We run the shared instrument workshop of a research network. Our groups scan paintings, walls and antenna fields, and need a movable two-axis positioning frame: a long boom between two end stands that sweeps a measuring head over an upright plane.

1. Scan field at least 2.9 m wide and 1.9 m high; its lowest row at most 0.3 m above the floor.
2. Carry our head (60 x 60 x 80 mm with a 22 mm nose, 0.45 kg, four M4 on a 44 mm square) and 3 kg of further instruments at its front.
3. Speeds of 500 mm/s level and 300 mm/s upright, in steps of 0.1 mm or finer.
4. The bare head must come within 30 mm of a flat wall.
5. The head's height may change by 1 mm at most as it crosses the field.
6. The head must stay where it is when power fails.
7. Fit a bay 5.2 m long and 1.15 m deep under a 2.9 m ceiling.
8. At most 75 kg without instruments. Two people roll it over a smooth floor and level it without tools where the floor is up to 25 mm out.
9. With all instruments at the top it must not tip when leaned 10 degrees, standing or being rolled.
10. Come apart with hand tools for transport, with no piece longer than 4.9 m.
11. Indoor use at 5 to 35 °C; temperature changes must not bind or bend it.
12. Run from our separate control case, which gives 48 V and 24 V DC, 300 W in all. No mains on the frame.
13. Twelve frames a year, at no more than 9,000 euros each for parts and work.

## Design

**What has to move**

The head and its mounting come to about 1.5 kg. With 3 kg of instruments, the upright axis lifts 4.5 kg, or 44 N. Whatever carries that axis along the boom also moves a long guide and a second drive, about 20 kg in all. That weight, hanging beside the boom, sets the main loads. The wall sets the layout: nothing may stand far in front of the head.

**A fixed mast with a slider**

A mast that rises through a guide at boom height looks simple. With the guide at 1.15 m and the head at 2.2 m, the mast must reach 1.05 m below the head. With the head at 0.3 m, the mast's foot would then be 0.75 m under the floor. So the mast keeps its height and travels along the boom, and a slider climbs it. The mast is 2,400 mm long and starts 155 mm above the floor.

It hangs on the wall side. The feet reach 795 mm back from the tall legs and only 205 mm forward. The head's front is at 209 mm, just past the feet.

**A stiff boom at low weight**

An aluminium box of 100 x 100 x 4 over 4.5 m weighs about 19 kg. With 200 N at mid-span it sags 200·4500³/(48·70,000·2.36e6) = 2.3 mm, which rules it out.

Three carbon chords, 40 mm outside and 36 mm inside, stand in a right triangle of 335 mm. Their combined second moment is 1.79e7 mm⁴; the lopsided triangle leaves 1.34e7 of it under an upright load. The same sum gives 0.4 mm, taking 70 GPa for the tube. The chords weigh 4.9 kg. Shear in the struts and in the open end bays adds to the sag, so a loaded frame must settle it.

Thirty 14 mm carbon struts zigzag between the chords. Their 33 joints are printed in PA12. At twelve frames a year, four joint shapes don't repay moulds, and printing gives the slanted sockets at no extra cost. All tubes are bought and cut to length.

**Holding the overhanging mast**

The mast, slider and instruments pull the carriage over with about 14 N m. Leaving that to the upper rail would twist one chord. An aluminium angle runs under the right lower chord instead, and a ball bearing on the mast presses against it. The lever between the two guides is 0.45 m, so the bearing takes only about 31 N. A second bearing, 0.5 mm clear of the angle's other side, stops the mast from swinging out.

Speeding up with the payload at the top pitches the carriage by about 25 N m. The closer roller pair is 268 mm apart, which makes 93 N. The weight puts about 100 N on each end, which is too close on estimated weights to show that the rollers stay loaded. The sum has to be repeated with weighed parts, and the acceleration lowered if an end lifts.

**One rail for both axes**

The cost limit decides this. Both axes share one 80 x 40 extrusion in 6063, one end block, one pulley set and one motor size, so one die and one milling set-up serve both. Two hardened 8 mm shafts are rolled into the extrusion's walls, and four grooved rollers run on them. The belt runs out in the open channel and back through the hollow.

Screws lose on the long axis. A 20 mm steel screw 3.85 m long whirls at about 165 rev/min, while 500 mm/s at 10 mm lead needs 3,000.

**Pull, steps and braking**

A 20-tooth, 3 mm pitch pulley moves the belt 60 mm a turn. A half-stepping motor on it would give 0.15 mm, which is too coarse. A 2:1 belt stage brings that to 0.075 mm.

The size 23 steppers hold 1.9 N m at 2.8 A. I set them to 1.1 A, about 0.75 N m, which gives 0.75·2/0.00955 = 157 N at the belt. The working pull is 80 N:

- Traverse: 80 N brakes 20 kg at 4 m/s², so 500 mm/s ends in 31 mm. With the motor's own inertia I estimate 38 mm. The end sensors trip 47 mm before the bumpers.
- Lift: 80 N carries the 44 N load and leaves 36 N to accelerate it. I estimate a 14 mm stop, and the sensors trip 16 mm before the bumpers.

A spring-applied 1 N m brake on the lift motor's rear shaft holds 1·2/0.00955 = 209 N. An encoder behind it reports a stall.

**Aluminium on carbon**

Over 30 K, a 3,850 mm aluminium rail grows 23e-6·30·3850 = 2.7 mm, while the carbon hardly moves. Bonded down along its length, it would bend the boom. It is therefore fixed at the drive end only. At twelve other saddles it is screwed to nuts that slide 8 mm each way in a T-slot. The angle rail has one fixed saddle and seven sliding ones.

**Stands that roll and stand**

The end frames are 50 mm wound carbon tubes, bonded to aluminium inserts that are screwed into milled nodes. The feet are 45 x 90 aluminium profile, 1,000 mm long. Each has two castors 640 mm apart and two M10 levelling screws 920 mm apart, turned by star knobs.

With all instruments at the top and plain feet, I estimate the centre of mass 60 mm behind the tall legs and 920 mm up. The frame would tip at 13.7 degrees standing and 10.3 rolling, which is a thin margin. A steel bar of 1.9 kg is therefore bonded into the hollow of each foot, at the rear, before the levelling bushes close it in. The two bars bring the centre to 88 mm behind the legs and 880 mm up. The front pads stand 165 mm ahead of the legs, so the frame tips at atan((165 + 88)/880) = 16.0 degrees.

On the castors alone, with the front wheels swung back to 5 mm behind the legs, it tips at atan((88 - 5)/880) = 5.4 degrees. A stop nut on each levelling screw therefore keeps the pads within 8 mm of the floor while it rolls, and they catch it when it leans. I allow 3.4 degrees for the lean onto them, which leaves 12.6.

Each foot has a spirit level across the boom. A third one, screwed to two saddles on the left lower chord, lies along it, so that no loose level is needed. It sits near mid-span, because a sag of 0.4 mm tilts the chord's ends by 3·0.4/4500, or 0.27 mm a metre. Its vial is set in the workshop, once the rail has been levelled from end to end.

**Leads**

The traverse chain lies in a trough behind the rail. It is fixed at mid-stroke, which keeps it short. The lift chain hangs beside the slider's path. Both bend at 38 mm, 7.6 times the diameter of their 5 mm leads. A small board in each belt cover gathers the sensor leads.

**Making and putting together**

Nodes, end blocks, trolleys and saddles are milled in 6061, node covers and pulley lids are laser-cut, belt covers are printed, and pulley shafts and bushes are turned. None needs tooling of its own.

The lattice is bonded in a jig. The nodes themselves place the inserts while the tubes are bonded. Each axis is built on the bench, with rollers, belt and motor. The traverse is then lowered onto the top chord and its saddles are bonded. The mast hangs on two dowels in a gusset, which also square it to the carriage.

For service, a two-screw lid opens each end block, and the belt is tightened at the trolley. For transport the mast comes off, and four M5 screws free each chord end from its stand. The leads stay with the boom, so the cable tie that holds them to the near tall leg is cut.

**Check against the brief**

1. Field: met, 3.27 x 2.16 m between the end sensors, from 271 mm above the floor.
2. Head and payload: met on pull and braking. The mounting has the four M4 on 44 mm.
3. Speeds: to be tested at the reduced current. Steps: met, 0.075 mm.
4. Wall distance: met, about 20 mm. The head's own leads bow out in front of it and set this.
5. Height change: to be tested. The chords account for 0.4 mm and the level for 0.3 mm. Whether the shear in the struts and end bays fits into the rest has to be worked out before release.
6. Power failure: met in height, 209 N of brake against 44 N. Along the boom there is no brake, so that is to be tested, also from full speed; if the carriage rolls on, the traverse motor needs a brake too. The lift's brake acts through both its belts, so it doesn't guard against a broken one, and that guard is missed. A fall-arrest reel at the mast's top must catch the slider then. Its bracket and the path of its line past the belt and the chain have to be worked out, and it has to be tested with 1.5 and 4.5 kg. Its height counts in item 7, its weight in items 8 and 9.
7. Room: met without the reel. It is 4.71 m long with the castor pedals turned outwards, 1.02 m deep and 2.61 m high. With the levelling screws right down, 0.25 m is left for the reel.
8. Mass: to be weighed with the reel. My budget was 58 kg; the parts add up to about 70 kg without it. I estimate 2 kg more for the leads and the links of both chains, which leaves the reel 3 kg. Levelling: met. The screws reach 31 mm down by hand, and spirit levels are fitted across the boom and along it. The one along it shows 0.1 mm a metre: over the 2.9 m field that is 0.3 mm of the 1 mm in item 5. Rolling: to be tested. The 8 mm under the pads means that door sills need a ramp.
9. Tipping: to be tested. With the bars in the feet I estimate 16.0 degrees standing and 12.6 rolling, with the castors in their worst direction. A reel of 2 kg at the mast's top would leave 15.0 and 11.6.
10. Transport: met, the longest piece is 4.44 m.
11. Temperature: met for binding along the boom, 2.7 mm of growth against 8 mm of slide. Bending is to be worked out and tested, because the steel shafts grow less than the aluminium they are rolled into. The mast's free upper part is the most exposed; if it bows, its shafts must be left free to slide lengthwise.
12. Supply: met on power, missed on control. The frame has no motor drivers, controller, safety relay or stop button, and the case is only said to give 48 V and 24 V. The workshop has to say which of these its case holds; whichever it lacks must come with the frame, in a box beside the case. At the working pull both axes deliver 64 W, and the 24 V side takes about 16 W. No mains: met, only 48 V and 24 V reach the frame.
13. Price: not costed. Parts and work, with the rail's die, the reel and any control parts that item 12 adds, have to be priced for twelve frames a year before release. The shared rail and blocks, bought tubes, printed joints and open-loop traverse serve it.

The adjustable rollers sit in eccentric bushes, which a set screw alone would hold only by friction. Each bush therefore goes in from above and rests on a 3 mm lip in the trolley, so its roller can't pull it out. The plate screwed on top shuts it in, and the set screw only keeps it from turning.

Three more points stay open. The traverse has no encoder, so it relies on its driver to notice a stall; if tests at 1.1 A show that it misses any, an encoder must be added. The lift sensors leave only 2 mm beyond the estimated stop; if the measured stop is longer, they must move inwards. The mast stands 1.2 m above its gusset and will sway after a fast move, so scans may need a settling time, which has to be measured.

The model below doesn't have these yet:

- Reel: no release without it.
- Drivers, controller, safety relay and stop button: to be settled before delivery.

design.py (build123d, millimetres) builds the pieces and their assembly, and ends with product, the parts list, where each made piece names the folder of its shop programs. Its other words: bodies: what moves as one, the first standing still; joins: how the copies of a body hold; joints: a tree, each at 0 in the pose drawn; stops: copies that meet at the end of a range; couples: gears, screws, belts and cables; cables: drawn only; order: each copy with the way it comes from, and how far; show: about six seconds of the product at work; set: formed after fitting; carries: the load of its use; yearly: how many are made in a year; spec: the ratings, loads, sizes and flows of such a product; drives: what moves each axis; tools: tool points with their payload. Part 1 of 4:

FILE: design.py
import math

from build123d import *


# ---------------------------------------------------------------- threads and fits
PITCH = {3: 0.5, 4: 0.7, 5: 0.8, 6: 1, 8: 1.25, 10: 1.5}
TAP_DRILL = {3: 2.5, 4: 3.3, 5: 4.2, 6: 5, 8: 6.8, 10: 8.5}
CLEARANCE = {3: 3.4, 4: 4.5, 5: 5.5, 6: 6.6, 8: 9}
COUNTERBORE = {4: 8, 5: 9.5, 6: 11}
COUNTERSINK = {3: 6.75, 4: 9}
THREAD_DEPTH = {3: 7, 4: 10, 5: 12, 6: 14}  # of blind holes; machine screws on the two axes go in with medium thread locker
LEAD_IN = 0.5
BOND = 0.3  # glue gap, on the diameter
DOWEL_D, DOWEL_L, DOWEL_GRIP, DOWEL_SLIP = 5, 16, 0.03, 0.03

# ---------------------------------------------------------------- bridge
SPAN = 4500
SECTION = 335  # width and height at the chords' centres
LOWER_Z = 735
TOP_Z = LOWER_Z + SECTION
CHORD_D, CHORD_BORE = 40, 36
STRUT_D, STRUT_BORE = 14, 12
BAY, STRUTS = 325, 10  # one strut's advance along the bridge; struts in a face
FIRST_JOINT = (SPAN - STRUTS * BAY) / 2
JOINT_RISE, JOINT_REACH, JOINT_T, JOINT_ROUND = 56, 72, 26, 8
STRUT_SEAT = 38  # from the chord's axis to the floor of a socket
SLOPE = SECTION * math.sqrt(2)
CHORD_FLANGE, CHORD_FLANGE_T, CHORD_PLUG, CHORD_PLUG_BORE = 62, 6, 60, 30
SPIGOT_SEAT, SPIGOT_PLAY, SPIGOT_L, SPIGOT_SEAT_DEPTH = 34, 0.05, 2.5, 3  # centres that flange on its node
FLANGE_PITCH = 48
SADDLE_W, SADDLE_L, SADDLE_TOP = 28, 30, 32  # the top is measured from the chord's axis
SADDLE_FOOT = 15
SADDLE_SLOT = [(5, 0), (5, 3), (8, 3), (8, 7.7)]  # half width, depth
SLIDE_L, SLIDE_FOOT, SLIDE_FOOT_T, SLIDE_PLAY = 14, 15, 4, 0.05  # travels 8 each way; in 30 K a rail grows 2.7 against the carbon

# ---------------------------------------------------------------- end frames
TUBE_D, TUBE_BORE = 50, 46
WINDING_STARTS, WINDING_PITCH, WINDING_RIB, WINDING_H = 5, 56, 3.5, 0.4  # crossed ribs on these tubes
PLUG_D, PLUG_L, PLUG_BORE, PLUG_FLOOR = TUBE_BORE - BOND, 75, 42.5, 5
COLLAR = 4
PIN_SEAT, PIN_PLAY, PIN_L, PIN_SCREW = 30, 0.05, 22, 11
PIN_THREAD = 20
VENT_D, VENT_Y = 4, 8  # lets the air out of a tube, into the node, while its second plug is bonded in
NODE_HALF, NODE_ARM, NODE_EAVE = 33, 80, 35
NODE_FRONT, COVER_T = 30, 3.04
NODE_RIDGE = ((NODE_ARM - NODE_HALF) / 2, NODE_EAVE + (NODE_ARM + NODE_HALF) / 2)
NODE_OUTLINE = [(-NODE_HALF, -NODE_HALF), (NODE_ARM, -NODE_HALF), (NODE_ARM, NODE_EAVE), NODE_RIDGE, (-NODE_HALF, NODE_EAVE)]
NODE_POCKET = [(-15, -9), (56, -9), (56, 25), (19, 62), (-15, 28)]
NODE_POCKET_R, NODE_POCKET_DEPTH, NODE_POST_D = 10, 56, 14
NODE_POST = (FLANGE_PITCH / 2, FLANGE_PITCH / 2)
NODE_SCREWS = [(-22, -22), (NODE_RIDGE[0], -22), (69, -22), (69, 30), (NODE_RIDGE[0], 76), (-22, 30), NODE_POST]
NODE_SEAT_DEPTH, NODE_CBORE = 28, 7
NODE_DIAGONAL = (NODE_ARM + NODE_EAVE) / 2
NODE_SEATS = {"arm": ((NODE_ARM, 0), (1, 0)), "diagonal": ((NODE_DIAGONAL, NODE_DIAGONAL), (math.sqrt(0.5), math.sqrt(0.5))), "leg": ((0, -NODE_HALF), (0, -1))}
MIDDLE_ARM, MIDDLE_SEAT_DEPTH = 60, 24
MIDDLE_OUTLINE = [(-MIDDLE_ARM, -NODE_HALF), (NODE_HALF, -NODE_HALF), (NODE_HALF, NODE_HALF), (-MIDDLE_ARM, NODE_HALF)]
CHORD_L = SPAN - 2 * (NODE_HALF + CHORD_FLANGE_T)
CROSS_L = SECTION - NODE_ARM - MIDDLE_ARM - 2 * COLLAR
DIAGONAL_L = SLOPE - 2 * (NODE_DIAGONAL * math.sqrt(2) + COLLAR)

# ---------------------------------------------------------------- feet: profile 45 x 90, slot 10
FOOT_L, FOOT_W, FOOT_H = 1000, 90, 45
FOOT_X, FOOT_Z = -295, 102  # its middle, its underside
FOOT_TOP = FOOT_Z + FOOT_H
FOOT_SLOT = [(5.1, 0), (5.1, 4.5), (10, 4.5), (10, 10.5), (7, 13.5)]  # half width, depth
FOOT_LIP = FOOT_SLOT[1][1]
FOOT_CORE_D, FOOT_WALL, FOOT_CELL = 10, 1.8, 9
FOOT_CHAMBER = [(10.7, 20.7), (10.7, 10.6), (14.5, 6.8)]
LEVELLER_X, CASTOR_X = 460, 320
PAD_LIFT = 10  # to a stop nut: leaning 3 degrees off its castors, the frame is caught by its pads and stands to over 10
BUSH_D, BUSH_SEAT, BUSH_FLANGE, BUSH_FLANGE_T, BUSH_THREAD, BUSH_BORE = 15.9, 16, 25, 3, 24, 11
SOCKET_W, SOCKET_T, SOCKET_COLLAR, SOCKET_SCREW_X = 80, 18, 8, 27
LEG_Z = FOOT_TOP + SOCKET_T + SOCKET_COLLAR
SHORT_LEG_L, TALL_LEG_L = LOWER_Z - NODE_HALF - COLLAR - LEG_Z, TOP_Z - NODE_ARM - COLLAR - LEG_Z
PAD_D, PAD_TOP, STUD_TOP = 54, 24, 194
STOP_NUT_AF, STOP_NUT_H = 16, 8.4  # ISO 4032
KNOB_D, KNOB_H, KNOB_HUB, KNOB_HUB_H, KNOB_THREAD = 63, 28, 22, 13, 16
KNOB_Z = STUD_TOP - KNOB_THREAD
WHEEL_D, WHEEL_W, CASTOR_H, CASTOR_TRAIL, CASTOR_HEAD, CASTOR_STEM = 75, 25, 100, 30, 44, 12
CASTOR_CUP, FORK_T, FORK_GAP, AXLE_D, KING_D = 5, 2.5, 29, 8, 12
CASTOR_SWIVEL = (-25, 75, 210, 210)
LEVEL_L, LEVEL_W, LEVEL_H, LEVEL_X, LEVEL_Y, VIAL_D, VIAL_L = 90, 15, 14, -170, 36, 9, 46
BALLAST_L, BALLAST_W, BALLAST_H, BALLAST_X = 300, 20, 40, -300  # in the foot's middle chamber, just ahead of the rear bush
BOOM_LEVEL_L, BOOM_VIAL_L, BOOM_LUG, BOOM_LUG_T = 150, 80, 20, 4
BOOM_LEVEL_Y = (SPAN + BAY) / 2  # between two joints, near mid-span, where the sag hardly tilts it

# ---------------------------------------------------------------- linear axis: x across the rail, y along it from the drive end, z up from its base
RAIL_W, RAIL_H, RAIL_BASE = 80, 40, 48
RAIL_CHAMFER = (RAIL_W - RAIL_BASE) / 2
CHANNEL_HALF, CHANNEL_FLOOR, RAIL_WALL = 29.5, 22, 3
RIB_Z = 18.5  # under the channel's floor, for the end sensors' screws
RAIL_HOLLOW = [(8.8, RAIL_WALL), (8.8, 8.1), (21.2, 8.1), (21.2, RAIL_WALL), (23.5, RAIL_WALL), (29.5, 9), (29.5, 11), (26, 12.5), (26, 20),
               (22.5, 20), (22.5, RIB_Z), (16.5, RIB_Z), (16.5, 20)]
RAIL_SLOT = [(2.6, 0), (2.6, 1.8), (4.2, 1.8), (4.2, 4.6), (2.6, 6.3)]  # half width, depth: slot 5, whose floor bears the nuts' sprung balls
RAIL_LIP = RAIL_SLOT[1][1]
BASE_SLOT_X, SIDE_SLOT_Z = 15, 23.5
PORT_X, PORT_Z, PORT_THREAD = 30.5, 15.5, 15
GUIDE_D, GUIDE_X, GUIDE_Z, GUIDE_PROUD = 8, 31, 33.5, 5
OPEN_SEAT, ROLLED_OFFSET, ROLLED_W, ROLLED_DEPTH = 8.1, 5.2, 1.6, 0.6  # a shaft's seat as extruded, and the two grooves that close its lips
ACCESS_D = 11.5
SENSOR_W, SENSOR_L, SENSOR_H, SENSOR_X, SENSOR_SCREW_YS = 10, 30, 6, 19.5, (14, 24)  # on the channel's floor at each end
SENSOR_LEAD, SLOT_X, LEAD_WAY_D, LEAD_WAY_L, LEAD_WAY_PAST, LEAD_WAY_Z = 2.5, 36, 3.5, 12, 50, 24  # its lead goes slantwise through the wall into the side slot
SLEEVE_D, SLEEVE_L, SLEEVE_SET = 3.8, 9, 2.5  # rubber, squeezed into that hole
STRIP_PAST, STRIP_TO, STRIP_T, STRIP_BARB = 129, 40, 0.6, 0.4  # covers that slot, from past the near sensor to short of the far end
RAIL_Y, RAIL_Z = 325, TOP_Z + SADDLE_TOP
RAIL_L = SPAN - 2 * RAIL_Y
MAST_X, MAST_Y, MAST_Z = 44, 1590, 155
MAST_L = 2400
MAST_HOLE_D, MAST_HOLE_Z, MAST_HOLE_UP = 5, 1306, 5  # in the near chamfer
SLIDER_Z = 1365
# At 80 N the traverse stops from full speed in 38 mm and the lift in 14; their sensors trip 47 and 16 mm before the bumpers.
SENSOR_Y = {RAIL_L: 52, MAST_L: 21}
JOINT_YS = [FIRST_JOINT + k * BAY for k in range(STRUTS + 1)]
RAIL_SADDLE_YS = [*JOINT_YS, RAIL_Y + RAIL_L - 50]

# belts: round-tooth, 3 mm pitch, 9 wide
BELT_PITCH, BELT_W, BELT_BACK, BELT_LAND = 3, 9, 0.8, 0.38
BELT_TOOTH = [(0.35, 1.1), (0.62, 0.92), (0.85, 0.55), (0.95, 0)]
SMALL_TEETH, LARGE_TEETH, SHORT_BELT_TEETH, MOTOR_CENTRES = 20, 40, 80, 74.39
PULLEY_R = SMALL_TEETH * BELT_PITCH / (2 * math.pi)
PULLEY_FACE, PULLEY_FLANGE, PULLEY_HUB_L, PULLEY_HUB = 10.3, 1.2, 7.5, 16
PULLEY_MID = PULLEY_HUB_L + PULLEY_FLANGE + PULLEY_FACE / 2
SHAFT_Y, SHAFT_Z = -30, 20

# end block, at both ends of both rails
BLOCK_L, BLOCK_LOW, BLOCK_TOP = 56, -3, 55
POCKET_W, POCKET_Y0, POCKET_Y1, POCKET_FLOOR, POCKET_R = 30, -46, -12, 6, 7
WINDOW_W, WINDOW_H = 13, 27
BEARING_D, BEARING_W, BEARING_FLANGE, BEARING_FLANGE_T, BEARING_RING = 22, 7, 25, 1.5, 12.5  # F608
BEARING_OUT, BEARING_RELIEF = 23.5, 26
BLOCK_SQUARE, BLOCK_GRIP, PILOT_D = 34, 8, 8.2
BUMPER_X, STOP_Z, BUMPER_D, BUMPER_L = 9, 47, 15, 10
LID_W, LID_L, LID_T, LID_SCREW_X = 52, 44, 1.52, 21
SHAFT_D, SHAFT_PLAY, SHAFT_COLLAR, SHAFT_COLLAR_L, SHAFT_FLAT, FLAT_L = 8, 0.01, 11, 3, 3.5, 8
CLIP_GROOVE, CLIP_SLOT, CLIP_T = 7.6, 0.9, 0.8  # DIN 471
CLIP_SEAT = BEARING_OUT + 0.1  # leaves the bearings end play
SHAFT_SHORT, SHAFT_LONG = 26.5, 73  # ends, from the rail's middle

# reduction housing: x from the pulley shaft away from the motor, z out of the motor plate
MOTOR_S, MOTOR_L, MOTOR_HOLES, MOTOR_PILOT, MOTOR_SHAFT = 56.4, 76, 47.14, 38.1, 21  # NEMA 23
MOTOR_FRONT, MOTOR_FLANGE, MOTOR_REAR = 10, 5, 15
REAR_SHAFT, BRAKE_D, BRAKE_L, BRAKE_PCD, BRAKE_FLANGE, BRAKE_DISC, BRAKE_HUB = 42, 56, 32, 48, 3, 5, 14  # behind the lift motor
ENCODER_D, ENCODER_L, BRAKE_LEAD = 38, 16, 4  # behind the brake; one lead serves both
PLATE_T = 9.53
HOUSING_X0, HOUSING_X1, HOUSING_W, HOUSING_DEPTH, HOUSING_WALL = -112, 38, 84, 48, 2.5
MOTOR_HOLE, SHAFT_HOLE = 38.8, 14
MOTOR_SLACK, MOTOR_TAKE_UP = 6, 1.5  # in its slots the motor goes in, past the 4.5 that let the short belt over a flange, and out to tighten it
STAGE_Z = 18.35  # middle of the short belt
HOUSING_SCREWS = [(x, y) for x in (-88, 29) for y in (-35, 35)]
WELL_D, WELL_FLOOR, PILLAR_D = 8.5, 4, 13
PANEL_T, PANEL_INSET, PANEL_BOSS, PANEL_WINDOW = 1.52, 4.5, 10, (56, 26)
PILOT_29 = 2.3  # for 2.9 mm tapping screws
GROMMET_XS, GROMMET_Z, GROMMET_HOLE, BOARD_LEAD = (-72, -44), 34, 14, 5
GROMMET_WAYS = {"near": (-2.6, 2.2, SENSOR_LEAD), "far": (2.6, 2.2, SENSOR_LEAD), "brake": (0, -2.4, BRAKE_LEAD)}  # place and bore
BOARD_L, BOARD_W, BOARD_T, BOARD_X, BOARD_INSET, BOARD_BOSS = 82, 44, 1.6, -55, 4, 7
BOARD_HOLES = [(sx * (BOARD_L / 2 - BOARD_INSET), sy * (BOARD_W / 2 - BOARD_INSET)) for sx in (-1, 1) for sy in (-1, 1)]
BOARD_SOCKETS, SOCKET_H = {"trunk": -20.5, "near": -3, "brake": 11.8, "far": 26.6}, 3.2  # along the edge that faces the grommets
BOARD_LAMPS, LAMP_Y, LAMP_HOLE = (-12, -1.5, 9.5), -10, 3  # supply and both ends, seen through the lid
BOARD_Z = HOUSING_DEPTH - HOUSING_WALL - BOARD_BOSS

# trolleys
TROLLEY_W, TROLLEY_T, TROLLEY_LOW = 76, 12.5, 41
TROLLEY_TOP = TROLLEY_LOW + TROLLEY_T
LONG_TROLLEY, SHORT_TROLLEY = 420, 140
ROLLER_X, ROLLER_D, ROLLER_W, ROLLER_ROOT, ROLLER_RING, ROLLER_SPACER = 17, 24, 11, 20, 13, 2
FIXED_INSET, ADJUSTED_INSET = 26, {LONG_TROLLEY: 76, SHORT_TROLLEY: 46}  # rollers, from the trolley's ends: the adjusted ones stop short of the sensors
ECCENTRIC_SEAT, ECCENTRIC_PLAY, ECCENTRIC_T, ECCENTRIC, ECCENTRIC_PASS = 20, 0.05, 9.5, 0.8, 17.5
SPANNER_HOLE, SPANNER_X, SPANNER_DEPTH = 2.5, 7.1, 4
CLAMP_W, CLAMP_L, PULL_X, JAW_X, JAW_T, JAW_W, TAKE_UP, PULL_CBORE = 50, 20, 19, 8.5, 5, 25, 3, 5
PULL_THREAD = 17  # each clamp draws in 11; a tooth and the long belt's stretch at 100 N take 12 of the 22
CLAMP_PIN_D, CLAMP_PIN_L, CLAMP_PIN_X, CLAMP_PIN_HOLE = 6, 40, 31, 22  # two guide each clamp and take the belt's moment, 106 MPa at the peak pull
CLAMP_LOW = SHAFT_Z + PULLEY_R + BELT_BACK
FLAG_S, FLAG_L = 9.525, 35  # behind each traverse clamp: keeps the sensor tripped up to the bumpers
FLAG_Z = CLAMP_LOW + FLAG_S / 2
JAW_TOP = SHAFT_Z + PULLEY_R - BELT_LAND
CARRIAGE_L, CARRIAGE_X0 = 400, -44
CARRIAGE_X1 = MAST_X - PLATE_T
CARRIAGE_Z = RAIL_Z + TROLLEY_TOP
CARRIAGE_SCREWS = [(x, y) for x in (-24, 6) for y in (-120, 0, 120)]
CARRIAGE_DOWELS = [(0, -70), (0, 70)]
KEY_HOLE = 17.5  # over each eccentric bush, and narrower, so that the plate keeps it in
GUSSET_W, GUSSET_SHOULDER, GUSSET_H, GUSSET_TOP = 290, 58, 172, 100
GUSSET_FOOT_YS, GUSSET_MAST_ZS = (-115, -55, 55, 115), (28, 88, 148)
GUSSET_DOWEL_YS, GUSSET_DOWEL_ZS, EDGE_DOWEL_DEPTH = (-88, 88), (16, 160), 8  # into the carriage plate and the mast: they square the axes and bear the mast
PROBE_PLATE_H, PROBE_EAR, PROBE_EAR_Z = 140, 94, (5, 45)
PROBE_PLATE_SCREWS = [(x, y) for x in (-31, 31) for y in (-38, 38)]
PROBE_DOWELS = [(-4, -62), (-4, 62)]
PROBE_S, PROBE_L, PROBE_SQUARE, LENS_D, LENS_L = 60, 80, 44, 14, 22

# drive bracket and saddle at the near end of the rail
DRIVE_SADDLE_L, DRIVE_SADDLE_LOW, DRIVE_SADDLE_STEP = 125, 8, 23  # heights from the chord's axis
BRACKET_T, BRACKET_NOSE, BRACKET_KNEE = 4.76, 12, 50
DRIVE_SADDLE_YS, DRIVE_SADDLE_SCREW_Z = (-113, -72, -30), 15.5

# second guide under the right lower chord
ANGLE_WALL, ANGLE_W, ANGLE_H, ANGLE_X, ANGLE_Y = 3.175, 31.75, 25.4, -21, 245
ANGLE_Z = LOWER_Z - SADDLE_TOP
ANGLE_L = SPAN - 2 * ANGLE_Y
ANGLE_SADDLE_YS = [ANGLE_Y + 55, *JOINT_YS[::2], SPAN - ANGLE_Y - 55]
ARM_L, ARM_H, ARM_WALL, ARM_W, ARM_SCREW_Z, ARM_SPACER, KEEPER_GAP = 88.9, 38.1, 9.525, 50, 25, 5, 0.5  # the same spacer reaches through a trolley's lip to each eccentric bush
ARM_Z = ANGLE_Z - ANGLE_H - 2
STEADY_XS = (ANGLE_X + ANGLE_WALL + BEARING_D / 2, ANGLE_X - KEEPER_GAP - BEARING_D / 2)

# energy chains: the traverse chain runs in a trough, where its upper run glides on the lower one and then on a bar
CHAIN_W, CHAIN_H, CHAIN_R, CHAIN_WALL, CHAIN_LEAD = 25, 12.5, 38, 3.2, 5  # the bend is 7.6 diameters of a lead
CHAIN_END_BACK, CHAIN_END_REACH, CHAIN_END_BASE, CHAIN_END_PITCH = 10, 20, 2, 9  # end brackets, measured from their screws
TRAY_W, TRAY_H, TRAY_WALL, TRAY_GAP, TRAY_Y, TRAY_L = 31.75, 38.1, 1.2, 6.5, 330, 3840
TRAY_X = -RAIL_W / 2 - TRAY_GAP - TRAY_W / 2
TRAY_FLOOR = CARRIAGE_Z + PLATE_T + COVER_T - 2 * CHAIN_R
HANGER_W, HANGER_H, HANGER_L, HANGER_YS = 38.1, 44.45, 20, range(400, 4100, 610)
GLIDE_W, GLIDE_H, GLIDE_Y, GLIDE_L = 20.637, 19.05, 380, 2015
GLIDE_STUD_YS, GLIDE_STUD_Z = range(425, 2400, 435), 24
GLIDE_HOLE = 4  # in the tray's wall, wide enough for the whole row of fixed M3 studs to enter at once
CHAIN_FIXED_Y, CHAIN_LOOP_Y = 2410, 2980  # fixed at mid-stroke
LIFT_LOOP_X, LIFT_LOOP_Z = 92, 790
CLIP_W, CLIP_BAND, CLIP_REACH = 12, 1.4, 16
ANCHOR_L, ANCHOR_W, ANCHOR_PITCH, ANCHOR_REACH, ANCHOR_BACK = 86, 34, 18, 64, 8
ANCHOR_Z = 1500
CHAIN_SIDE = BASE_SLOT_X + ANCHOR_REACH  # both legs of the lift chain hang beside the slider's path
CARRIAGE_ANCHOR_Y = 183
COUPLER_D, COUPLER_L, COUPLER_X, COUPLER_Y = 16, 70, 22, 70

# plugs: width, neck, thickness, length
PLUG_HOOD, SOCKET_HOOD, SPLITTER_HOOD, BOOT_HOOD, LEAD_HOOD = (48, 30, 18, 60), (44, 32, 18, 68), (28, 22, 18, 58), (20, 18, 16, 45), (16, 10, 12, 36)
PLUG_SHELL, PLUG_GRIP = (38, 9, 6), 0.04
HANG_X, HANG_Y, HANG_Z, HANG_TILT = -58, 33.5, 627, 15
TIE_Z, UPPER_TIE_Z, TIE_W, TIE_T = 468, 980, 4.8, 1.2
BOOT_AT = (HANG_X + (HANG_Z - TIE_Z) * math.tan(math.radians(HANG_TILT)), HANG_Y)
TRUNK_D, TRUNK_CLIP_YS, TRUNK_CLIP_TURN = 11, (130, 180), 135
TRUNK_X = (CHORD_D + TRUNK_D) / 2 + TIE_T
LEAD_CLIP_EYE, LEAD_CLIP_YS = 4.4, (200, 470, 740, 1220)

UP, DOWN = (Align.CENTER, Align.CENTER, Align.MIN), (Align.CENTER, Align.CENTER, Align.MAX)
X, Y, Z = Vector(1, 0, 0), Vector(0, 1, 0), Vector(0, 0, 1)


def at(point, axis=Z, x_dir=None):
    """The place whose z runs along axis."""
    return Location(Plane(origin=point, x_dir=x_dir, z_dir=axis))


def square(side, z=0.0):
    return [(x * side / 2, y * side / 2, z) for x in (-1, 1) for y in (-1, 1)]


def lift(points, z):
    return [(x, y, z) for x, y in points]


def holes(mouths, out, d, depth, lead_in=0.0):
    """Holes in the part being built, from mouths on a face that looks along out."""
    with Locations(*[at(p, out) for p in mouths]):
        Cylinder(d / 2, depth, align=DOWN, mode=Mode.SUBTRACT)
        if lead_in:
            Cone(d / 2, d / 2 + lead_in, lead_in, align=DOWN, mode=Mode.SUBTRACT)


def tapped(mouths, out, m, depth=None):
    """Blind tapped holes, drilled three pitches deeper than their thread."""
    depth = depth or THREAD_DEPTH[m]
    holes(mouths, out, TAP_DRILL[m], depth + 3 * PITCH[m])
    holes(mouths, out, m, depth)


def countersunk(mouths, out, m, depth):
    holes(mouths, out, CLEARANCE[m], depth, (COUNTERSINK[m] - CLEARANCE[m]) / 2)


def t_slot(shape, mouth, inward):
    """The corners of a T-slot whose mouth lies on an outline that runs anticlockwise."""
    (x, y), (nx, ny) = mouth, inward
    corners = [(-w, d) for w, d in shape] + shape[::-1]
    return [(x + w * ny + d * nx, y - w * nx + d * ny) for w, d in corners]


def both_sides(right):
    return right + [(-x, y) for x, y in right[::-1]]


def make_tube(d, bore, length):
    with BuildPart() as tube:
        with BuildSketch():
            Circle(d / 2)
            Circle(bore / 2, mode=Mode.SUBTRACT)
        extrude(amount=length)
    return tube.part


def make_wound_tube(length):
    """Its outermost rovings cross in ribs, and the diamonds between them lie lower."""
    share = 1 - WINDING_RIB * WINDING_STARTS / (math.pi * TUBE_D)
    w, h = TUBE_D / 2 * math.sin(share * math.pi / WINDING_STARTS), share * WINDING_PITCH / 2
    rows = math.floor(length / WINDING_PITCH) + 1
    with BuildPart() as diamond:
        with BuildSketch(Plane.YZ):
            Polygon((w, 0), (0, h), (-w, 0), (0, -h), align=None)
        extrude(amount=TUBE_D)
        Cylinder(TUBE_D / 2 - WINDING_H, WINDING_PITCH, rotation=(0, 0, 180), mode=Mode.SUBTRACT)
    with BuildPart() as tube:
        add(make_tube(TUBE_D, TUBE_BORE, length))
        with Locations(*[Pos(0, 0, (length + k * WINDING_PITCH) / 2) * Rot(0, 0, k * 180 / WINDING_STARTS) for k in range(-rows, rows + 1)]):
            with PolarLocations(0, WINDING_STARTS):
                add(diamond.part, mode=Mode.SUBTRACT)
    return tube.part


# ================================================================ bridge
def strut_length(width):
    return math.hypot(width, BAY) - 2 * STRUT_SEAT


def make_lattice_joint(width, sockets):
    """Sits on a chord that runs along y, and takes one or two struts of a face of that width."""
    with BuildPart() as joint:
        with BuildSketch():
            Ellipse(JOINT_RISE, JOINT_REACH)
        extrude(amount=JOINT_T / 2, both=True)
        fillet(joint.faces().filter_by(Plane.XY).edges(), JOINT_ROUND)
        split(bisect_by=Plane.YZ.offset(CHORD_D * 0.4), keep=Keep.TOP)
        Cylinder((CHORD_D + BOND) / 2, 3 * JOINT_REACH, rotation=(90, 0, 0), mode=Mode.SUBTRACT)
        for side in (1, -1)[:sockets]:
            way = Vector(width, side * BAY, 0).normalized()
            holes([way * STRUT_SEAT], -way, STRUT_D + BOND, JOINT_RISE)
    return joint.part


def make_square_joint():
    return make_lattice_joint(SECTION, 2)


def make_square_end_joint():
    return make_lattice_joint(SECTION, 1)


def make_slope_joint():
    return make_lattice_joint(SLOPE, 2)


def make_slope_end_joint():
    return make_lattice_joint(SLOPE, 1)


def make_chord_insert():
    r, top = (CHORD_BORE - BOND) / 2, CHORD_FLANGE_T + CHORD_PLUG
    with BuildPart() as insert:
        Box(CHORD_FLANGE, CHORD_FLANGE, CHORD_FLANGE_T, align=UP)
        Cylinder(r, top, align=UP)
        chamfer(insert.edges().group_by(Axis.Z)[-1], 2 * LEAD_IN)
        Cylinder((SPIGOT_SEAT - SPIGOT_PLAY) / 2, SPIGOT_L, align=DOWN)
        holes([(0, 0, top)], Z, CHORD_PLUG_BORE, top + SPIGOT_L)
        holes(square(FLANGE_PITCH), -Z, CLEARANCE[5], CHORD_FLANGE_T)
    return insert.part


def make_saddle(slotted=True):
    """Bonded to a chord that runs along y; its flat top carries a rail, whose slide nut runs in the slot."""
    with BuildPart() as saddle:
        with BuildSketch(Plane.XZ):
            with Locations((0, SADDLE_FOOT)):
                Rectangle(SADDLE_W, SADDLE_TOP - SADDLE_FOOT, align=(Align.CENTER, Align.MIN))
            Circle((CHORD_D + BOND) / 2, mode=Mode.SUBTRACT)
            if slotted:
                Polygon(*t_slot(SADDLE_SLOT, (0, SADDLE_TOP), (0, -1)), align=None, mode=Mode.SUBTRACT)
        extrude(amount=SADDLE_L / 2, both=True)
        if not slotted:
            holes([(0, 0, SADDLE_TOP)], Z, 6, SADDLE_TOP)
    return saddle.part


def make_fixed_saddle():
    """The angle rail's one fixed point; two more carry the boom's level."""
    return make_saddle(slotted=False)


SLIDE_NECK, SLIDE_NECK_H = 2 * SADDLE_SLOT[1][0] - SLIDE_PLAY, SADDLE_SLOT[1][1] + SLIDE_PLAY


def make_slide_nut():
    """Screwed tight to a rail. Its neck is taller than the saddle's lips, so it holds the rail down and in line, and slides along."""
    with BuildPart() as nut:
        Box(SLIDE_NECK, SLIDE_L, SLIDE_NECK_H, align=DOWN)
        with Locations((0, 0, -SLIDE_NECK_H)):
            Box(SLIDE_FOOT, SLIDE_L, SLIDE_FOOT_T, align=DOWN)
        holes([(0, 0, 0)], Z, 6, SLIDE_NECK_H + SLIDE_FOOT_T)
    return nut.part


DRIVE_SADDLE_TOP = SADDLE_TOP + BLOCK_LOW
DRIVE_SADDLE_HOLES = [(-RAIL_W / 2, y, DRIVE_SADDLE_SCREW_Z) for y in DRIVE_SADDLE_YS]


def make_drive_saddle():
    """The rail's one fixed point along the chord: stepped down under the motor."""
    with BuildPart() as saddle:
        with BuildSketch(Plane.YZ):
            Polygon((-DRIVE_SADDLE_L, DRIVE_SADDLE_LOW), (0, DRIVE_SADDLE_LOW), (0, DRIVE_SADDLE_TOP), (-BLOCK_L, DRIVE_SADDLE_TOP),
                    (-BLOCK_L, DRIVE_SADDLE_STEP), (-DRIVE_SADDLE_L, DRIVE_SADDLE_STEP), align=None)
        extrude(amount=RAIL_W / 2, both=True)
        Cylinder((CHORD_D + BOND) / 2, 3 * DRIVE_SADDLE_L, rotation=(90, 0, 0), mode=Mode.SUBTRACT)
        tapped(DRIVE_SADDLE_HOLES, -X, 4)
    return saddle.part


def make_angle(w, h, wall, length):
    """Stock angle along y, its corner on the axis and its legs along +x (w) and +z (h)."""
    with BuildPart() as angle:
        with BuildSketch(Plane.XZ):
            Polygon((0, 0), (w, 0), (w, wall), (wall, wall), (wall, h), (0, h), align=None)
        extrude(amount=-length)
    return angle.part


ANGLE_HOLES = [(-ANGLE_X, y - ANGLE_Y, 0) for y in ANGLE_SADDLE_YS]


def make_angle_rail():
    with BuildPart() as rail:
        add(make_angle(ANGLE_W, ANGLE_H, ANGLE_WALL, ANGLE_L))
        holes(ANGLE_HOLES, -Z, CLEARANCE[6], ANGLE_WALL)
    return rail.part


# ================================================================ end frames
def make_tube_insert():
    """Its plug is bonded into a tube; its pin stands in a node, drawn against the seat by a cross screw."""
    pin, top = (PIN_SEAT - PIN_PLAY) / 2, COLLAR + PLUG_L
    with BuildPart() as insert:
        Cylinder(pin, PIN_L, align=DOWN)
        Cylinder(TUBE_D / 2, COLLAR, align=UP)
        Cylinder(PLUG_D / 2, top, align=UP)
        ends = insert.edges().group_by(Axis.Z)
        chamfer(ends[0] + ends[-1], 2 * LEAD_IN)
        holes([(0, 0, top)], Z, PLUG_BORE, PLUG_L - PLUG_FLOOR)
        tapped([(PIN_SEAT / 2, 0, -PIN_SCREW)], X, 6, PIN_THREAD)
        holes([(0, VENT_Y, -PIN_L)], -Z, VENT_D, PIN_L + COLLAR + PLUG_FLOOR)
    return insert.part


def node_points(points, hand):
    return [(x, hand * y) for x, y in points][::hand]


def node_seats(hand, leg):
    """Mouth and outward direction of each seat."""
    return [(Vector(x, hand * y, 0), Vector(dx, hand * dy, 0)) for name, ((x, y), (dx, dy)) in NODE_SEATS.items() if leg or name != "leg"]


def cross_screws(seats):
    return [mouth - way * PIN_SCREW + Z * NODE_FRONT for mouth, way in seats]


def make_corner_node(hand, leg):
    """The chord's axis is z and the cover lies on top; hand -1 is the mirror image."""
    seats = node_seats(hand, leg)
    with BuildPart() as node:
        with BuildSketch(Plane.XY.offset(-NODE_HALF)):
            Polygon(*node_points(NODE_OUTLINE, hand), align=None)
        extrude(amount=NODE_HALF + NODE_FRONT)
        with BuildSketch(Plane.XY.offset(NODE_FRONT)) as pocket:
            Polygon(*node_points(NODE_POCKET, hand), align=None)
            fillet(pocket.vertices(), NODE_POCKET_R)
            with Locations(*node_points([NODE_POST], hand)):
                Circle(NODE_POST_D / 2, mode=Mode.SUBTRACT)
        extrude(amount=-NODE_POCKET_DEPTH, mode=Mode.SUBTRACT)
        for mouth, way in seats:
            holes([mouth], way, PIN_SEAT, NODE_SEAT_DEPTH, LEAD_IN)
        holes(cross_screws(seats), Z, CLEARANCE[6], NODE_FRONT)
        holes(cross_screws(seats), Z, COUNTERBORE[6], NODE_CBORE)
        tapped(lift(node_points(NODE_SCREWS, hand), NODE_FRONT), Z, 4)
        holes([(0, 0, -NODE_HALF)], -Z, SPIGOT_SEAT, SPIGOT_SEAT_DEPTH, LEAD_IN)
        tapped(square(FLANGE_PITCH, -NODE_HALF), -Z, 5)
    return node.part


def make_near_outer_node():
    return make_corner_node(1, True)


def make_far_outer_node():
    return make_corner_node(-1, True)


def make_near_top_node():
    return make_corner_node(-1, False)


def make_far_top_node():
    return make_corner_node(1, False)


MIDDLE_SEAT = (Vector(-MIDDLE_ARM, 0, 0), -X)
MIDDLE_SCREWS = [p[:2] for p in square(FLANGE_PITCH)]


def make_middle_node():
    with BuildPart() as node:
        with BuildSketch(Plane.XY.offset(-NODE_HALF)):
            Polygon(*MIDDLE_OUTLINE, align=None)
        extrude(amount=NODE_HALF + NODE_FRONT)
        for side in (1, -1):
            holes([Y * side * NODE_HALF], Y * side, TUBE_D + BOND, NODE_HALF, LEAD_IN)
        holes([MIDDLE_SEAT[0]], MIDDLE_SEAT[1], PIN_SEAT, MIDDLE_SEAT_DEPTH, LEAD_IN)
        holes(cross_screws([MIDDLE_SEAT]), Z, CLEARANCE[6], NODE_FRONT)
        holes(cross_screws([MIDDLE_SEAT]), Z, COUNTERBORE[6], NODE_CBORE)
        tapped(lift(MIDDLE_SCREWS, NODE_FRONT), Z, 4)
        holes([(0, 0, -NODE_HALF)], -Z, SPIGOT_SEAT, SPIGOT_SEAT_DEPTH, LEAD_IN)
        tapped(square(FLANGE_PITCH, -NODE_HALF), -Z, 5)
    return node.part


def make_cover(outline, screws):
    with BuildPart() as cover:
        with BuildSketch():
            Polygon(*outline, align=None)
            with Locations(*screws):
                Circle(CLEARANCE[4] / 2, mode=Mode.SUBTRACT)
        extrude(amount=COVER_T)
    return cover.part


def make_corner_cover():
    return make_cover(NODE_OUTLINE, NODE_SCREWS)


def make_middle_cover():
    return make_cover(MIDDLE_OUTLINE, MIDDLE_SCREWS)


# ================================================================ feet
def foot_section():
    """Outline and voids of the 45 x 90 profile."""
    w, h = FOOT_W / 2, FOOT_H / 2
    outline = both_sides([*t_slot(FOOT_SLOT, (h, -h), (0, 1)), (w, -h), *t_slot(FOOT_SLOT, (w, 0), (-1, 0)), (w, h), *t_slot(FOOT_SLOT, (h, h), (0, -1))])
    chamber = both_sides([(x, -y) for x, y in FOOT_CHAMBER] + FOOT_CHAMBER[::-1])
    inset = FOOT_WALL + FOOT_CELL / 2
    cells = [[(sx * (w - inset) + dx * FOOT_CELL / 2, sy * (h - inset) + dy * FOOT_CELL / 2) for dx, dy in ((-1, -1), (1, -1), (1, 1), (-1, 1))] for sx in (-1, 1) for sy in (-1, 1)]
    return outline, [chamber, *cells], [(-h, 0), (h, 0)]


FOOT_HOLES = [(s * LEVELLER_X, 0, FOOT_H / 2) for s in (-1, 1)]


def make_foot_beam():
    outline, voids, cores = foot_section()
    with BuildPart() as beam:
        with BuildSketch(Plane.YZ):
            Polygon(*outline, align=None)
            for void in voids:
                Polygon(*void, align=None, mode=Mode.SUBTRACT)
            with Locations(*cores):
                Circle(FOOT_CORE_D / 2, mode=Mode.SUBTRACT)
        extrude(amount=FOOT_L / 2, both=True)
        holes(FOOT_HOLES, Z, BUSH_SEAT, FOOT_H)
    return beam.part


def make_foot_bush():
    with BuildPart() as bush:
        Cylinder(BUSH_FLANGE / 2, BUSH_FLANGE_T, align=DOWN)
        Cylinder(BUSH_D / 2, FOOT_H, align=UP)
        ends = bush.edges().group_by(Axis.Z)
        chamfer(ends[0] + ends[-1], LEAD_IN)
        holes([(0, 0, FOOT_H)], Z, 10, FOOT_H + BUSH_FLANGE_T)
        holes([(0, 0, FOOT_H)], Z, BUSH_BORE, FOOT_H + BUSH_FLANGE_T - BUSH_THREAD)
    return bush.part


SOCKET_SCREWS = [(sx * SOCKET_SCREW_X, sy * FOOT_H / 2, SOCKET_T) for sx in (-1, 1) for sy in (-1, 1)]
SOCKET_TOP = SOCKET_T + SOCKET_COLLAR + PLUG_L


def make_leg_socket():
    with BuildPart() as socket:
        Box(SOCKET_W, SOCKET_W, SOCKET_T, align=UP)
        Cylinder(TUBE_D / 2, SOCKET_T + SOCKET_COLLAR, align=UP)
        Cylinder(PLUG_D / 2, SOCKET_TOP, align=UP)
        chamfer(socket.edges().group_by(Axis.Z)[-1], 2 * LEAD_IN)
        holes([(0, 0, SOCKET_TOP)], Z, PLUG_BORE, SOCKET_TOP - PLUG_FLOOR)
        holes(SOCKET_SCREWS, Z, CLEARANCE[8], SOCKET_T)
    return socket.part


def make_levelling_stud():
    with BuildPart() as stud:
        with Locations((0, 0, 10)):
            Sphere(7)
            Cylinder(4, PAD_TOP - 10, align=UP)
        with BuildSketch(Plane.XY.offset(PAD_TOP)):
            RegularPolygon(6.5, 6, major_radius=False)
        extrude(amount=-6)
        with Locations((0, 0, PAD_TOP)):
            Cylinder(5, STUD_TOP - PAD_TOP, align=UP)
    return stud.part


def make_levelling_pad():
    with BuildPart() as pad:
        with BuildSketch(Plane.XZ) as half:
            Polygon((0, 0), (PAD_D / 2, 0), (PAD_D / 2, 5), (12, 11), (10, 13.5), (0, 13.5), align=None)
            fillet(half.vertices().group_by(Axis.X)[-1].sort_by(Axis.Y)[-1], 3)
        revolve(axis=Axis.Z)
        with Locations((0, 0, 10)):
            Sphere(7.02, mode=Mode.SUBTRACT)
    return pad.part


def make_star_knob():
    with BuildPart() as knob:
        with BuildSketch(Plane.XY.offset(KNOB_HUB_H)) as star:
            Circle(KNOB_D / 2)
            with PolarLocations(KNOB_D * 0.6, 7):
                Circle(KNOB_D * 0.16, mode=Mode.SUBTRACT)
            fillet(star.vertices(), KNOB_D * 0.06)
        extrude(amount=KNOB_H - KNOB_HUB_H)
        fillet(knob.faces().filter_by(Plane.XY).edges(), 3)
        Cylinder(KNOB_HUB / 2, KNOB_HUB_H, align=UP)
        Cylinder(5, KNOB_THREAD, align=UP, mode=Mode.SUBTRACT)
    return knob.part


WHEEL_AT = (CASTOR_TRAIL, 0, WHEEL_D / 2 - CASTOR_H)


def make_castor_head():
    with BuildPart() as head:
        Cylinder(CASTOR_HEAD / 2, CASTOR_CUP, align=DOWN)
        fillet(head.edges().sort_by(Axis.Z)[-1], CASTOR_CUP / 2)
        Cylinder(KING_D / 2, CASTOR_CUP + FORK_T + 2.4, align=DOWN)
        with Locations((0, 0, -CASTOR_CUP - FORK_T - 0.4)):
            Cylinder(KING_D / 2 + 2.5, 2, align=DOWN)  # the king pin's riveted end
        Cylinder(4, CASTOR_STEM, align=UP)
    return head.part


def make_castor_fork():
    top, axle = -CASTOR_CUP - 0.2, WHEEL_AT[2]
    with BuildPart() as fork:
        with BuildSketch(Plane.XY.offset(top)):
            Circle(CASTOR_HEAD / 2)
        extrude(amount=-3 * FORK_T)
        holes([(0, 0, top - 3 * FORK_T)], -Z, FORK_GAP, 2 * FORK_T)
        for side in (-1, 1):
            with BuildSketch(Plane.XZ.offset(side * (FORK_GAP + FORK_T) / 2)):
                Polygon((-14, top), (-12, -28), (CASTOR_TRAIL - 8, axle - 7), (CASTOR_TRAIL + 10, axle - 3), (CASTOR_TRAIL + 12, -20), (14, top), align=None)
                with Locations((CASTOR_TRAIL, axle)):
                    Circle(11)
            extrude(amount=FORK_T / 2, both=True)
        with BuildSketch(Plane.XZ):  # the brake pedal, released
            Polygon((24, -22), (62, -22), (80, -16), (79, -13.5), (61.5, -19.5), (24, -19.5), align=None)
        extrude(amount=FORK_GAP / 2, both=True)
        with Locations(at(WHEEL_AT, Y)):
            Cylinder(AXLE_D * 0.85, FORK_GAP + 2 * FORK_T + 6)
            Cylinder(AXLE_D * 0.85, FORK_GAP, mode=Mode.SUBTRACT)
            Cylinder(AXLE_D / 2, FORK_GAP)
        holes([(0, 0, top)], Z, KING_D + 0.2, FORK_T)
    return fork.part


def make_castor_wheel():
    with BuildPart() as wheel:
        with Locations(at(WHEEL_AT, Y)):
            Cylinder(WHEEL_D / 2, WHEEL_W)
            fillet(wheel.edges().filter_by(GeomType.CIRCLE), WHEEL_W / 5)
            Cylinder(WHEEL_D * 0.37, WHEEL_W, mode=Mode.SUBTRACT)
            Cylinder(WHEEL_D * 0.37, WHEEL_W * 0.8)
            Cylinder(AXLE_D * 1.15, FORK_GAP - 0.4)
            Cylinder(AXLE_D / 2 + 0.1, FORK_GAP, mode=Mode.SUBTRACT)
    return wheel.part


VIAL_Z = LEVEL_H - VIAL_D / 2 + 1


def make_level_body(length=LEVEL_L, vial_length=VIAL_L):
    with BuildPart() as body:
        Box(length, LEVEL_W, LEVEL_H, align=UP)
        chamfer(body.edges().filter_by(Axis.X).group_by(Axis.Z)[-1], 2)
        with Locations(at((0, 0, VIAL_Z), X)):
            Cylinder(VIAL_D / 2, vial_length, mode=Mode.SUBTRACT)
    return body.part


def make_level_vial(vial_length=VIAL_L):
    with BuildPart() as vial:
        with Locations(at((0, 0, VIAL_Z), X)):
            Cylinder(VIAL_D / 2, vial_length)
    return vial.part


BOOM_LEVEL_HOLES = [(s * (BOOM_LEVEL_L - BOOM_LUG) / 2, 0, BOOM_LUG_T) for s in (-1, 1)]


def make_boom_level():
    """Its lugs are screwed to two saddles."""
    with BuildPart() as level:
        add(make_level_body(BOOM_LEVEL_L - 2 * BOOM_LUG, BOOM_VIAL_L))
        Box(BOOM_LEVEL_L, LEVEL_W, BOOM_LUG_T, align=UP)
        holes(BOOM_LEVEL_HOLES, Z, CLEARANCE[6], BOOM_LUG_T)
    return level.part


def make_ballast_bar():
    with BuildPart() as bar:
        Box(BALLAST_L, BALLAST_W, BALLAST_H)
    return bar.part


# ================================================================ linear axis
def rail_outline(rolled):
    """Right half of the section, without the shaft's seat."""
    w = RAIL_W / 2
    grooves = [(CHANNEL_HALF + depth, GUIDE_Z + side * ROLLED_OFFSET + up * ROLLED_W / 2) for side in (1, -1) for depth, up in ((0, 1), (ROLLED_DEPTH, 0), (0, -1))]
    return [*t_slot(RAIL_SLOT, (BASE_SLOT_X, 0), (0, 1)), (RAIL_BASE / 2, 0), (w, RAIL_CHAMFER), *t_slot(RAIL_SLOT, (w, SIDE_SLOT_Z), (-1, 0)),
            (w, RAIL_H), (CHANNEL_HALF, RAIL_H), *grooves * rolled, (CHANNEL_HALF, CHANNEL_FLOOR)]


def ports(y):
    return [(s * PORT_X, y, PORT_Z) for s in (-1, 1)]


def rail_ends(length):
    """Each end's y, and the way into the rail from there."""
    return (0, 1), (length, -1)


def sensor_screws(length):
    return [(SENSOR_X, end + inward * (SENSOR_Y[length] + y), CHANNEL_FLOOR) for end, inward in rail_ends(length) for y in SENSOR_SCREW_YS]


def lead_ways(length):
    """Mouth in the side slot, and outward direction."""
    return [(Vector(SLOT_X, end + inward * (SENSOR_Y[length] + LEAD_WAY_PAST), LEAD_WAY_Z), Vector(1, inward, 0).normalized()) for end, inward in rail_ends(length)]


RAIL_FIXINGS = [y - RAIL_Y for y in RAIL_SADDLE_YS]
MAST_DOWELS = [(0, CARRIAGE_Z + z - MAST_Z, 0) for z in GUSSET_DOWEL_ZS]
MAST_HOLE, MAST_HOLE_OUT = (-RAIL_BASE / 2 - MAST_HOLE_UP, MAST_HOLE_Z - MAST_Z, MAST_HOLE_UP), Vector(-1, 0, -1).normalized()


def make_track(length, rolled):
    """The belt runs out in the open channel and back through the hollow.
    The shafts are laid into open seats; one roll head presses them apart to their gauge and closes the lips over them."""
    with BuildPart() as rail:
        with BuildSketch(Plane.XZ):
            Polygon(*both_sides(rail_outline(rolled)), align=None)
            Polygon(*both_sides(RAIL_HOLLOW), align=None, mode=Mode.SUBTRACT)
            if rolled:
                with Locations((-GUIDE_X, GUIDE_Z), (GUIDE_X, GUIDE_Z)):
                    Circle(GUIDE_D / 2, mode=Mode.SUBTRACT)
            else:
                with Locations((0, GUIDE_Z)):
                    SlotCenterToCenter(2 * GUIDE_X, OPEN_SEAT, mode=Mode.SUBTRACT)
            with Locations((-PORT_X, PORT_Z), (PORT_X, PORT_Z)):
                Circle(TAP_DRILL[5] / 2, mode=Mode.SUBTRACT)
        extrude(amount=-length)
        holes(ports(0), -Y, 5, PORT_THREAD)
        holes(ports(length), Y, 5, PORT_THREAD)
        holes(sensor_screws(length), Z, 3, CHANNEL_FLOOR - RIB_Z)
        for mouth, out in lead_ways(length):
            holes([mouth], out, LEAD_WAY_D, LEAD_WAY_L)
    return rail.part


def make_traverse_rail(rolled=True):
    with BuildPart() as rail:
        add(make_track(RAIL_L, rolled))
        holes([(0, y, CHANNEL_FLOOR) for y in RAIL_FIXINGS], Z, ACCESS_D, 2 * RAIL_WALL)
        holes([(0, y, 0) for y in RAIL_FIXINGS], -Z, CLEARANCE[6], RAIL_WALL)
    return rail.part


def make_mast(rolled=True):
    with BuildPart() as mast:
        add(make_track(MAST_L, rolled))
        holes(MAST_DOWELS, -Z, DOWEL_D + DOWEL_SLIP, RAIL_WALL)
        holes([MAST_HOLE], MAST_HOLE_OUT, MAST_HOLE_D, RAIL_WALL)
    return mast.part


def make_guide_shaft(length):
    with BuildPart() as shaft:
        Cylinder(GUIDE_D / 2, length + 2 * GUIDE_PROUD, align=UP)
        chamfer(shaft.edges().filter_by(GeomType.CIRCLE), LEAD_IN)
    return shaft.part


def block_square(side):
    return [(side * RAIL_W / 2, SHAFT_Y + y, SHAFT_Z + z) for y, z, _ in square(BLOCK_SQUARE)]


BUMPER_HOLES = [(s * BUMPER_X, 0, STOP_Z) for s in (-1, 1)]
BLOCK_PILOTS = [(s * GUIDE_X, 0, GUIDE_Z) for s in (-1, 1)]
LID_SCREWS = [(s * LID_SCREW_X, SHAFT_Y) for s in (-1, 1)]
BEARING_SHOULDER = BEARING_OUT - BEARING_FLANGE_T


def make_end_block():
    """Carries a pulley between two flanged bearings; the guide shafts' ends locate it on the rail."""
    with BuildPart() as block:
        with Locations((0, -BLOCK_L / 2, BLOCK_LOW)):
            Box(RAIL_W, BLOCK_L, BLOCK_TOP - BLOCK_LOW, align=UP)
        with BuildSketch(Plane.XY.offset(POCKET_FLOOR)):
            with Locations((0, (POCKET_Y0 + POCKET_Y1) / 2)):
                RectangleRounded(POCKET_W, POCKET_Y1 - POCKET_Y0, POCKET_R)
        extrude(amount=BLOCK_TOP, mode=Mode.SUBTRACT)
        with BuildSketch(Plane.XZ):
            with Locations((0, SHAFT_Z)):
                SlotOverall(WINDOW_H, WINDOW_W, rotation=90)
        extrude(amount=1 - POCKET_Y1, mode=Mode.SUBTRACT)
        for side in (-1, 1):
            holes([(side * RAIL_W / 2, SHAFT_Y, SHAFT_Z)], X * side, BEARING_RELIEF, RAIL_W / 2 - BEARING_SHOULDER, LEAD_IN)
            holes([(side * BEARING_SHOULDER, SHAFT_Y, SHAFT_Z)], X * side, BEARING_D, BEARING_SHOULDER)
            tapped(block_square(side), X * side, 4)
        holes(ports(-BLOCK_L), -Y, COUNTERBORE[5], BLOCK_L - BLOCK_GRIP)
        holes(ports(0), Y, CLEARANCE[5], BLOCK_GRIP)
        holes(BLOCK_PILOTS, Y, PILOT_D, GUIDE_PROUD + 0.5, LEAD_IN)
        holes(BUMPER_HOLES, Y, 4, POCKET_R - POCKET_Y1)
        tapped(lift(LID_SCREWS, BLOCK_TOP), Z, 3)
    return block.part


def make_pulley_lid():
    with BuildPart() as lid:
        with BuildSketch():
            with Locations((0, SHAFT_Y)):
                RectangleRounded(LID_W, LID_L, 3)
            with Locations(*LID_SCREWS):
                Circle(CLEARANCE[3] / 2, mode=Mode.SUBTRACT)
        extrude(amount=LID_T)
    return lid.part


MAIN_FLAT = PULLEY_HUB_L / 2 - PULLEY_MID
LARGE_HUB_END = RAIL_W / 2 + STAGE_Z + PULLEY_MID
LARGE_FLAT = LARGE_HUB_END - PULLEY_HUB_L / 2
SHAFT_ENDS = {"idler": (-SHAFT_SHORT, BEARING_OUT + SHAFT_COLLAR_L), "drive": (-SHAFT_SHORT, SHAFT_LONG)}


def shaft_flats(kind):
    return [MAIN_FLAT] if kind == "idler" else [MAIN_FLAT, LARGE_FLAT - 0.5]


def make_pulley_shaft(kind):
    """Along x, with its flats on top; collar and circlip hold the two bearings against their flanges."""
    start, end = SHAFT_ENDS[kind]
    with BuildPart() as shaft:
        with Locations(at((start, 0, 0), X)):
            Cylinder((SHAFT_D - SHAFT_PLAY) / 2, end - start, align=UP)
        with Locations(at((BEARING_OUT, 0, 0), X)):
            Cylinder(SHAFT_COLLAR / 2, SHAFT_COLLAR_L, align=UP)
        rims = shaft.edges().filter_by(GeomType.CIRCLE).group_by(Axis.X)
        chamfer(rims[0] + rims[-1], LEAD_IN)
        with BuildSketch(Plane.YZ.offset(-CLIP_SEAT)):
            Circle(SHAFT_D)
            Circle(CLIP_GROOVE / 2, mode=Mode.SUBTRACT)
        extrude(amount=-CLIP_SLOT, mode=Mode.SUBTRACT)
        with Locations(*[(x, 0, SHAFT_FLAT) for x in shaft_flats(kind)]):
            Box(FLAT_L, SHAFT_D, SHAFT_D, align=UP, mode=Mode.SUBTRACT)
    return shaft.part


def make_idler_shaft():
    return make_pulley_shaft("idler")


def make_drive_shaft():
    return make_pulley_shaft("drive")


MOTOR_TRAVEL = MOTOR_SLACK + MOTOR_TAKE_UP
MOTOR_MID = (MOTOR_SLACK - MOTOR_TAKE_UP) / 2 - MOTOR_CENTRES
MOTOR_SLOTS = [(MOTOR_MID + x, y) for x, y, _ in square(MOTOR_HOLES)]
HOUSING_OUTLINE = [(HOUSING_X0, -HOUSING_W / 2), (HOUSING_X1, -HOUSING_W / 2), (HOUSING_X1, HOUSING_W / 2), (HOUSING_X0, HOUSING_W / 2)]

def make_motor_plate():
    with BuildPart() as plate:
        with BuildSketch():
            Polygon(*HOUSING_OUTLINE, align=None)
            Circle(SHAFT_HOLE / 2, mode=Mode.SUBTRACT)
            with Locations((MOTOR_MID, 0)):
                SlotCenterToCenter(MOTOR_TRAVEL, MOTOR_HOLE, mode=Mode.SUBTRACT)
            with Locations(*MOTOR_SLOTS):
                SlotCenterToCenter(MOTOR_TRAVEL, CLEARANCE[4], mode=Mode.SUBTRACT)
        extrude(amount=PLATE_T)
        holes(lift(HOUSING_SCREWS, 0), -Z, 4, PLATE_T)
        countersunk(square(BLOCK_SQUARE, PLATE_T), Z, 4, PLATE_T)
    return plate.part


PANEL_SCREWS = [(sy * (HOUSING_W / 2 - PANEL_INSET), z) for sy in (-1, 1) for z in (PANEL_INSET, HOUSING_DEPTH - PANEL_INSET)]
COVER_X0 = HOUSING_X0 + PANEL_T


def make_belt_cover():
    """Closes the reduction stage and carries the sensor board inside its lid."""
    length, middle, inner = HOUSING_X1 - COVER_X0, (HOUSING_X1 + COVER_X0) / 2, HOUSING_DEPTH - HOUSING_WALL
    bosses = [(BOARD_X + x, y) for x, y in BOARD_HOLES]
    with BuildPart() as cover:
        with Locations((middle, 0, 0)):
            Box(length, HOUSING_W, HOUSING_DEPTH, align=UP)
            Box(length - 2 * HOUSING_WALL, HOUSING_W - 2 * HOUSING_WALL, inner, align=UP, mode=Mode.SUBTRACT)
        with Locations(*HOUSING_SCREWS):
            Cylinder(PILLAR_D / 2, inner, align=UP)
        with Locations(*[(COVER_X0 + PANEL_BOSS / 2, y, z) for y, z in PANEL_SCREWS]):
            Box(PANEL_BOSS, 2 * PANEL_INSET, 2 * PANEL_INSET)
        with Locations(*lift(bosses, BOARD_Z)):
            Cylinder(3.5, BOARD_BOSS, align=UP)
        holes(lift(HOUSING_SCREWS, 0), -Z, CLEARANCE[4], WELL_FLOOR)
        holes(lift(HOUSING_SCREWS, HOUSING_DEPTH), Z, WELL_D, HOUSING_DEPTH - WELL_FLOOR)
        holes([(COVER_X0, y, z) for y, z in PANEL_SCREWS], -X, PILOT_29, PANEL_BOSS)
        holes(lift(bosses, BOARD_Z), -Z, PILOT_29, BOARD_BOSS + 1.5)
        holes([(BOARD_X + x, -LAMP_Y, HOUSING_DEPTH) for x in BOARD_LAMPS], Z, LAMP_HOLE, HOUSING_WALL)
        holes([(x, -HOUSING_W / 2, GROMMET_Z) for x in GROMMET_XS], -Y, GROMMET_HOLE, HOUSING_WALL)
        with BuildSketch(Plane.YZ.offset(COVER_X0)):  # window for checking the belt's tension
            with Locations((0, HOUSING_DEPTH / 2)):
                RectangleRounded(*PANEL_WINDOW, 4)
        extrude(amount=HOUSING_WALL, mode=Mode.SUBTRACT)
    return cover.part


PANEL_OUTLINE = [(-HOUSING_W / 2, 0), (HOUSING_W / 2, 0), (HOUSING_W / 2, HOUSING_DEPTH), (-HOUSING_W / 2, HOUSING_DEPTH)]


def make_end_panel():
    with BuildPart() as panel:
        with BuildSketch():
            Polygon(*PANEL_OUTLINE, align=None)
            with Locations(*PANEL_SCREWS):
                Circle(CLEARANCE[3] / 2, mode=Mode.SUBTRACT)
        extrude(amount=PANEL_T)
    return panel.part


def make_sensor_board():
    with BuildPart() as board:
        with BuildSketch():
            Rectangle(BOARD_L, BOARD_W)
            with Locations(*BOARD_HOLES):
                Circle(1.6, mode=Mode.SUBTRACT)
        extrude(amount=BOARD_T)
    return board.part


BRACKET_LOW = DRIVE_SADDLE_LOW - SADDLE_TOP
BRACKET_OUTLINE = [(-DRIVE_SADDLE_L, BRACKET_LOW), (0, BRACKET_LOW), (0, BLOCK_TOP), (-BLOCK_L, BLOCK_TOP), (-BLOCK_L, BRACKET_LOW + BRACKET_KNEE), (-DRIVE_SADDLE_L, BRACKET_LOW + BRACKET_NOSE)]
BRACKET_WINDOW = [(-102, -10), (-BLOCK_L - 2, -10), (-BLOCK_L - 2, 14)]
BRACKET_SCREWS = [p[1:] for p in block_square(-1)] + [(y, DRIVE_SADDLE_SCREW_Z - SADDLE_TOP) for y in DRIVE_SADDLE_YS]
CORNER_R = 2


def make_drive_bracket():
    with BuildPart() as bracket:
        with BuildSketch():
            Polygon(*BRACKET_OUTLINE, align=None)
            with Locations(*BRACKET_SCREWS):
                Circle(CLEARANCE[4] / 2, mode=Mode.SUBTRACT)
        extrude(amount=BRACKET_T)
        with BuildSketch() as window:
            Polygon(*BRACKET_WINDOW, align=None)
            fillet(window.vertices(), CORNER_R)
        extrude(amount=BRACKET_T, mode=Mode.SUBTRACT)
    return bracket.part


def fixed_rollers(length):
    return [(-ROLLER_X, s * (length / 2 - FIXED_INSET)) for s in (-1, 1)]


def adjusted_rollers(length):
    return [(ROLLER_X, s * (length / 2 - ADJUSTED_INSET[length])) for s in (-1, 1)]


def eccentric_seats(length):
    return [(x, y - ECCENTRIC) for x, y in adjusted_rollers(length)]


def eccentric_locks(length):
    return [(TROLLEY_W / 2, y, TROLLEY_TOP - ECCENTRIC_T / 2) for _, y in eccentric_seats(length)]
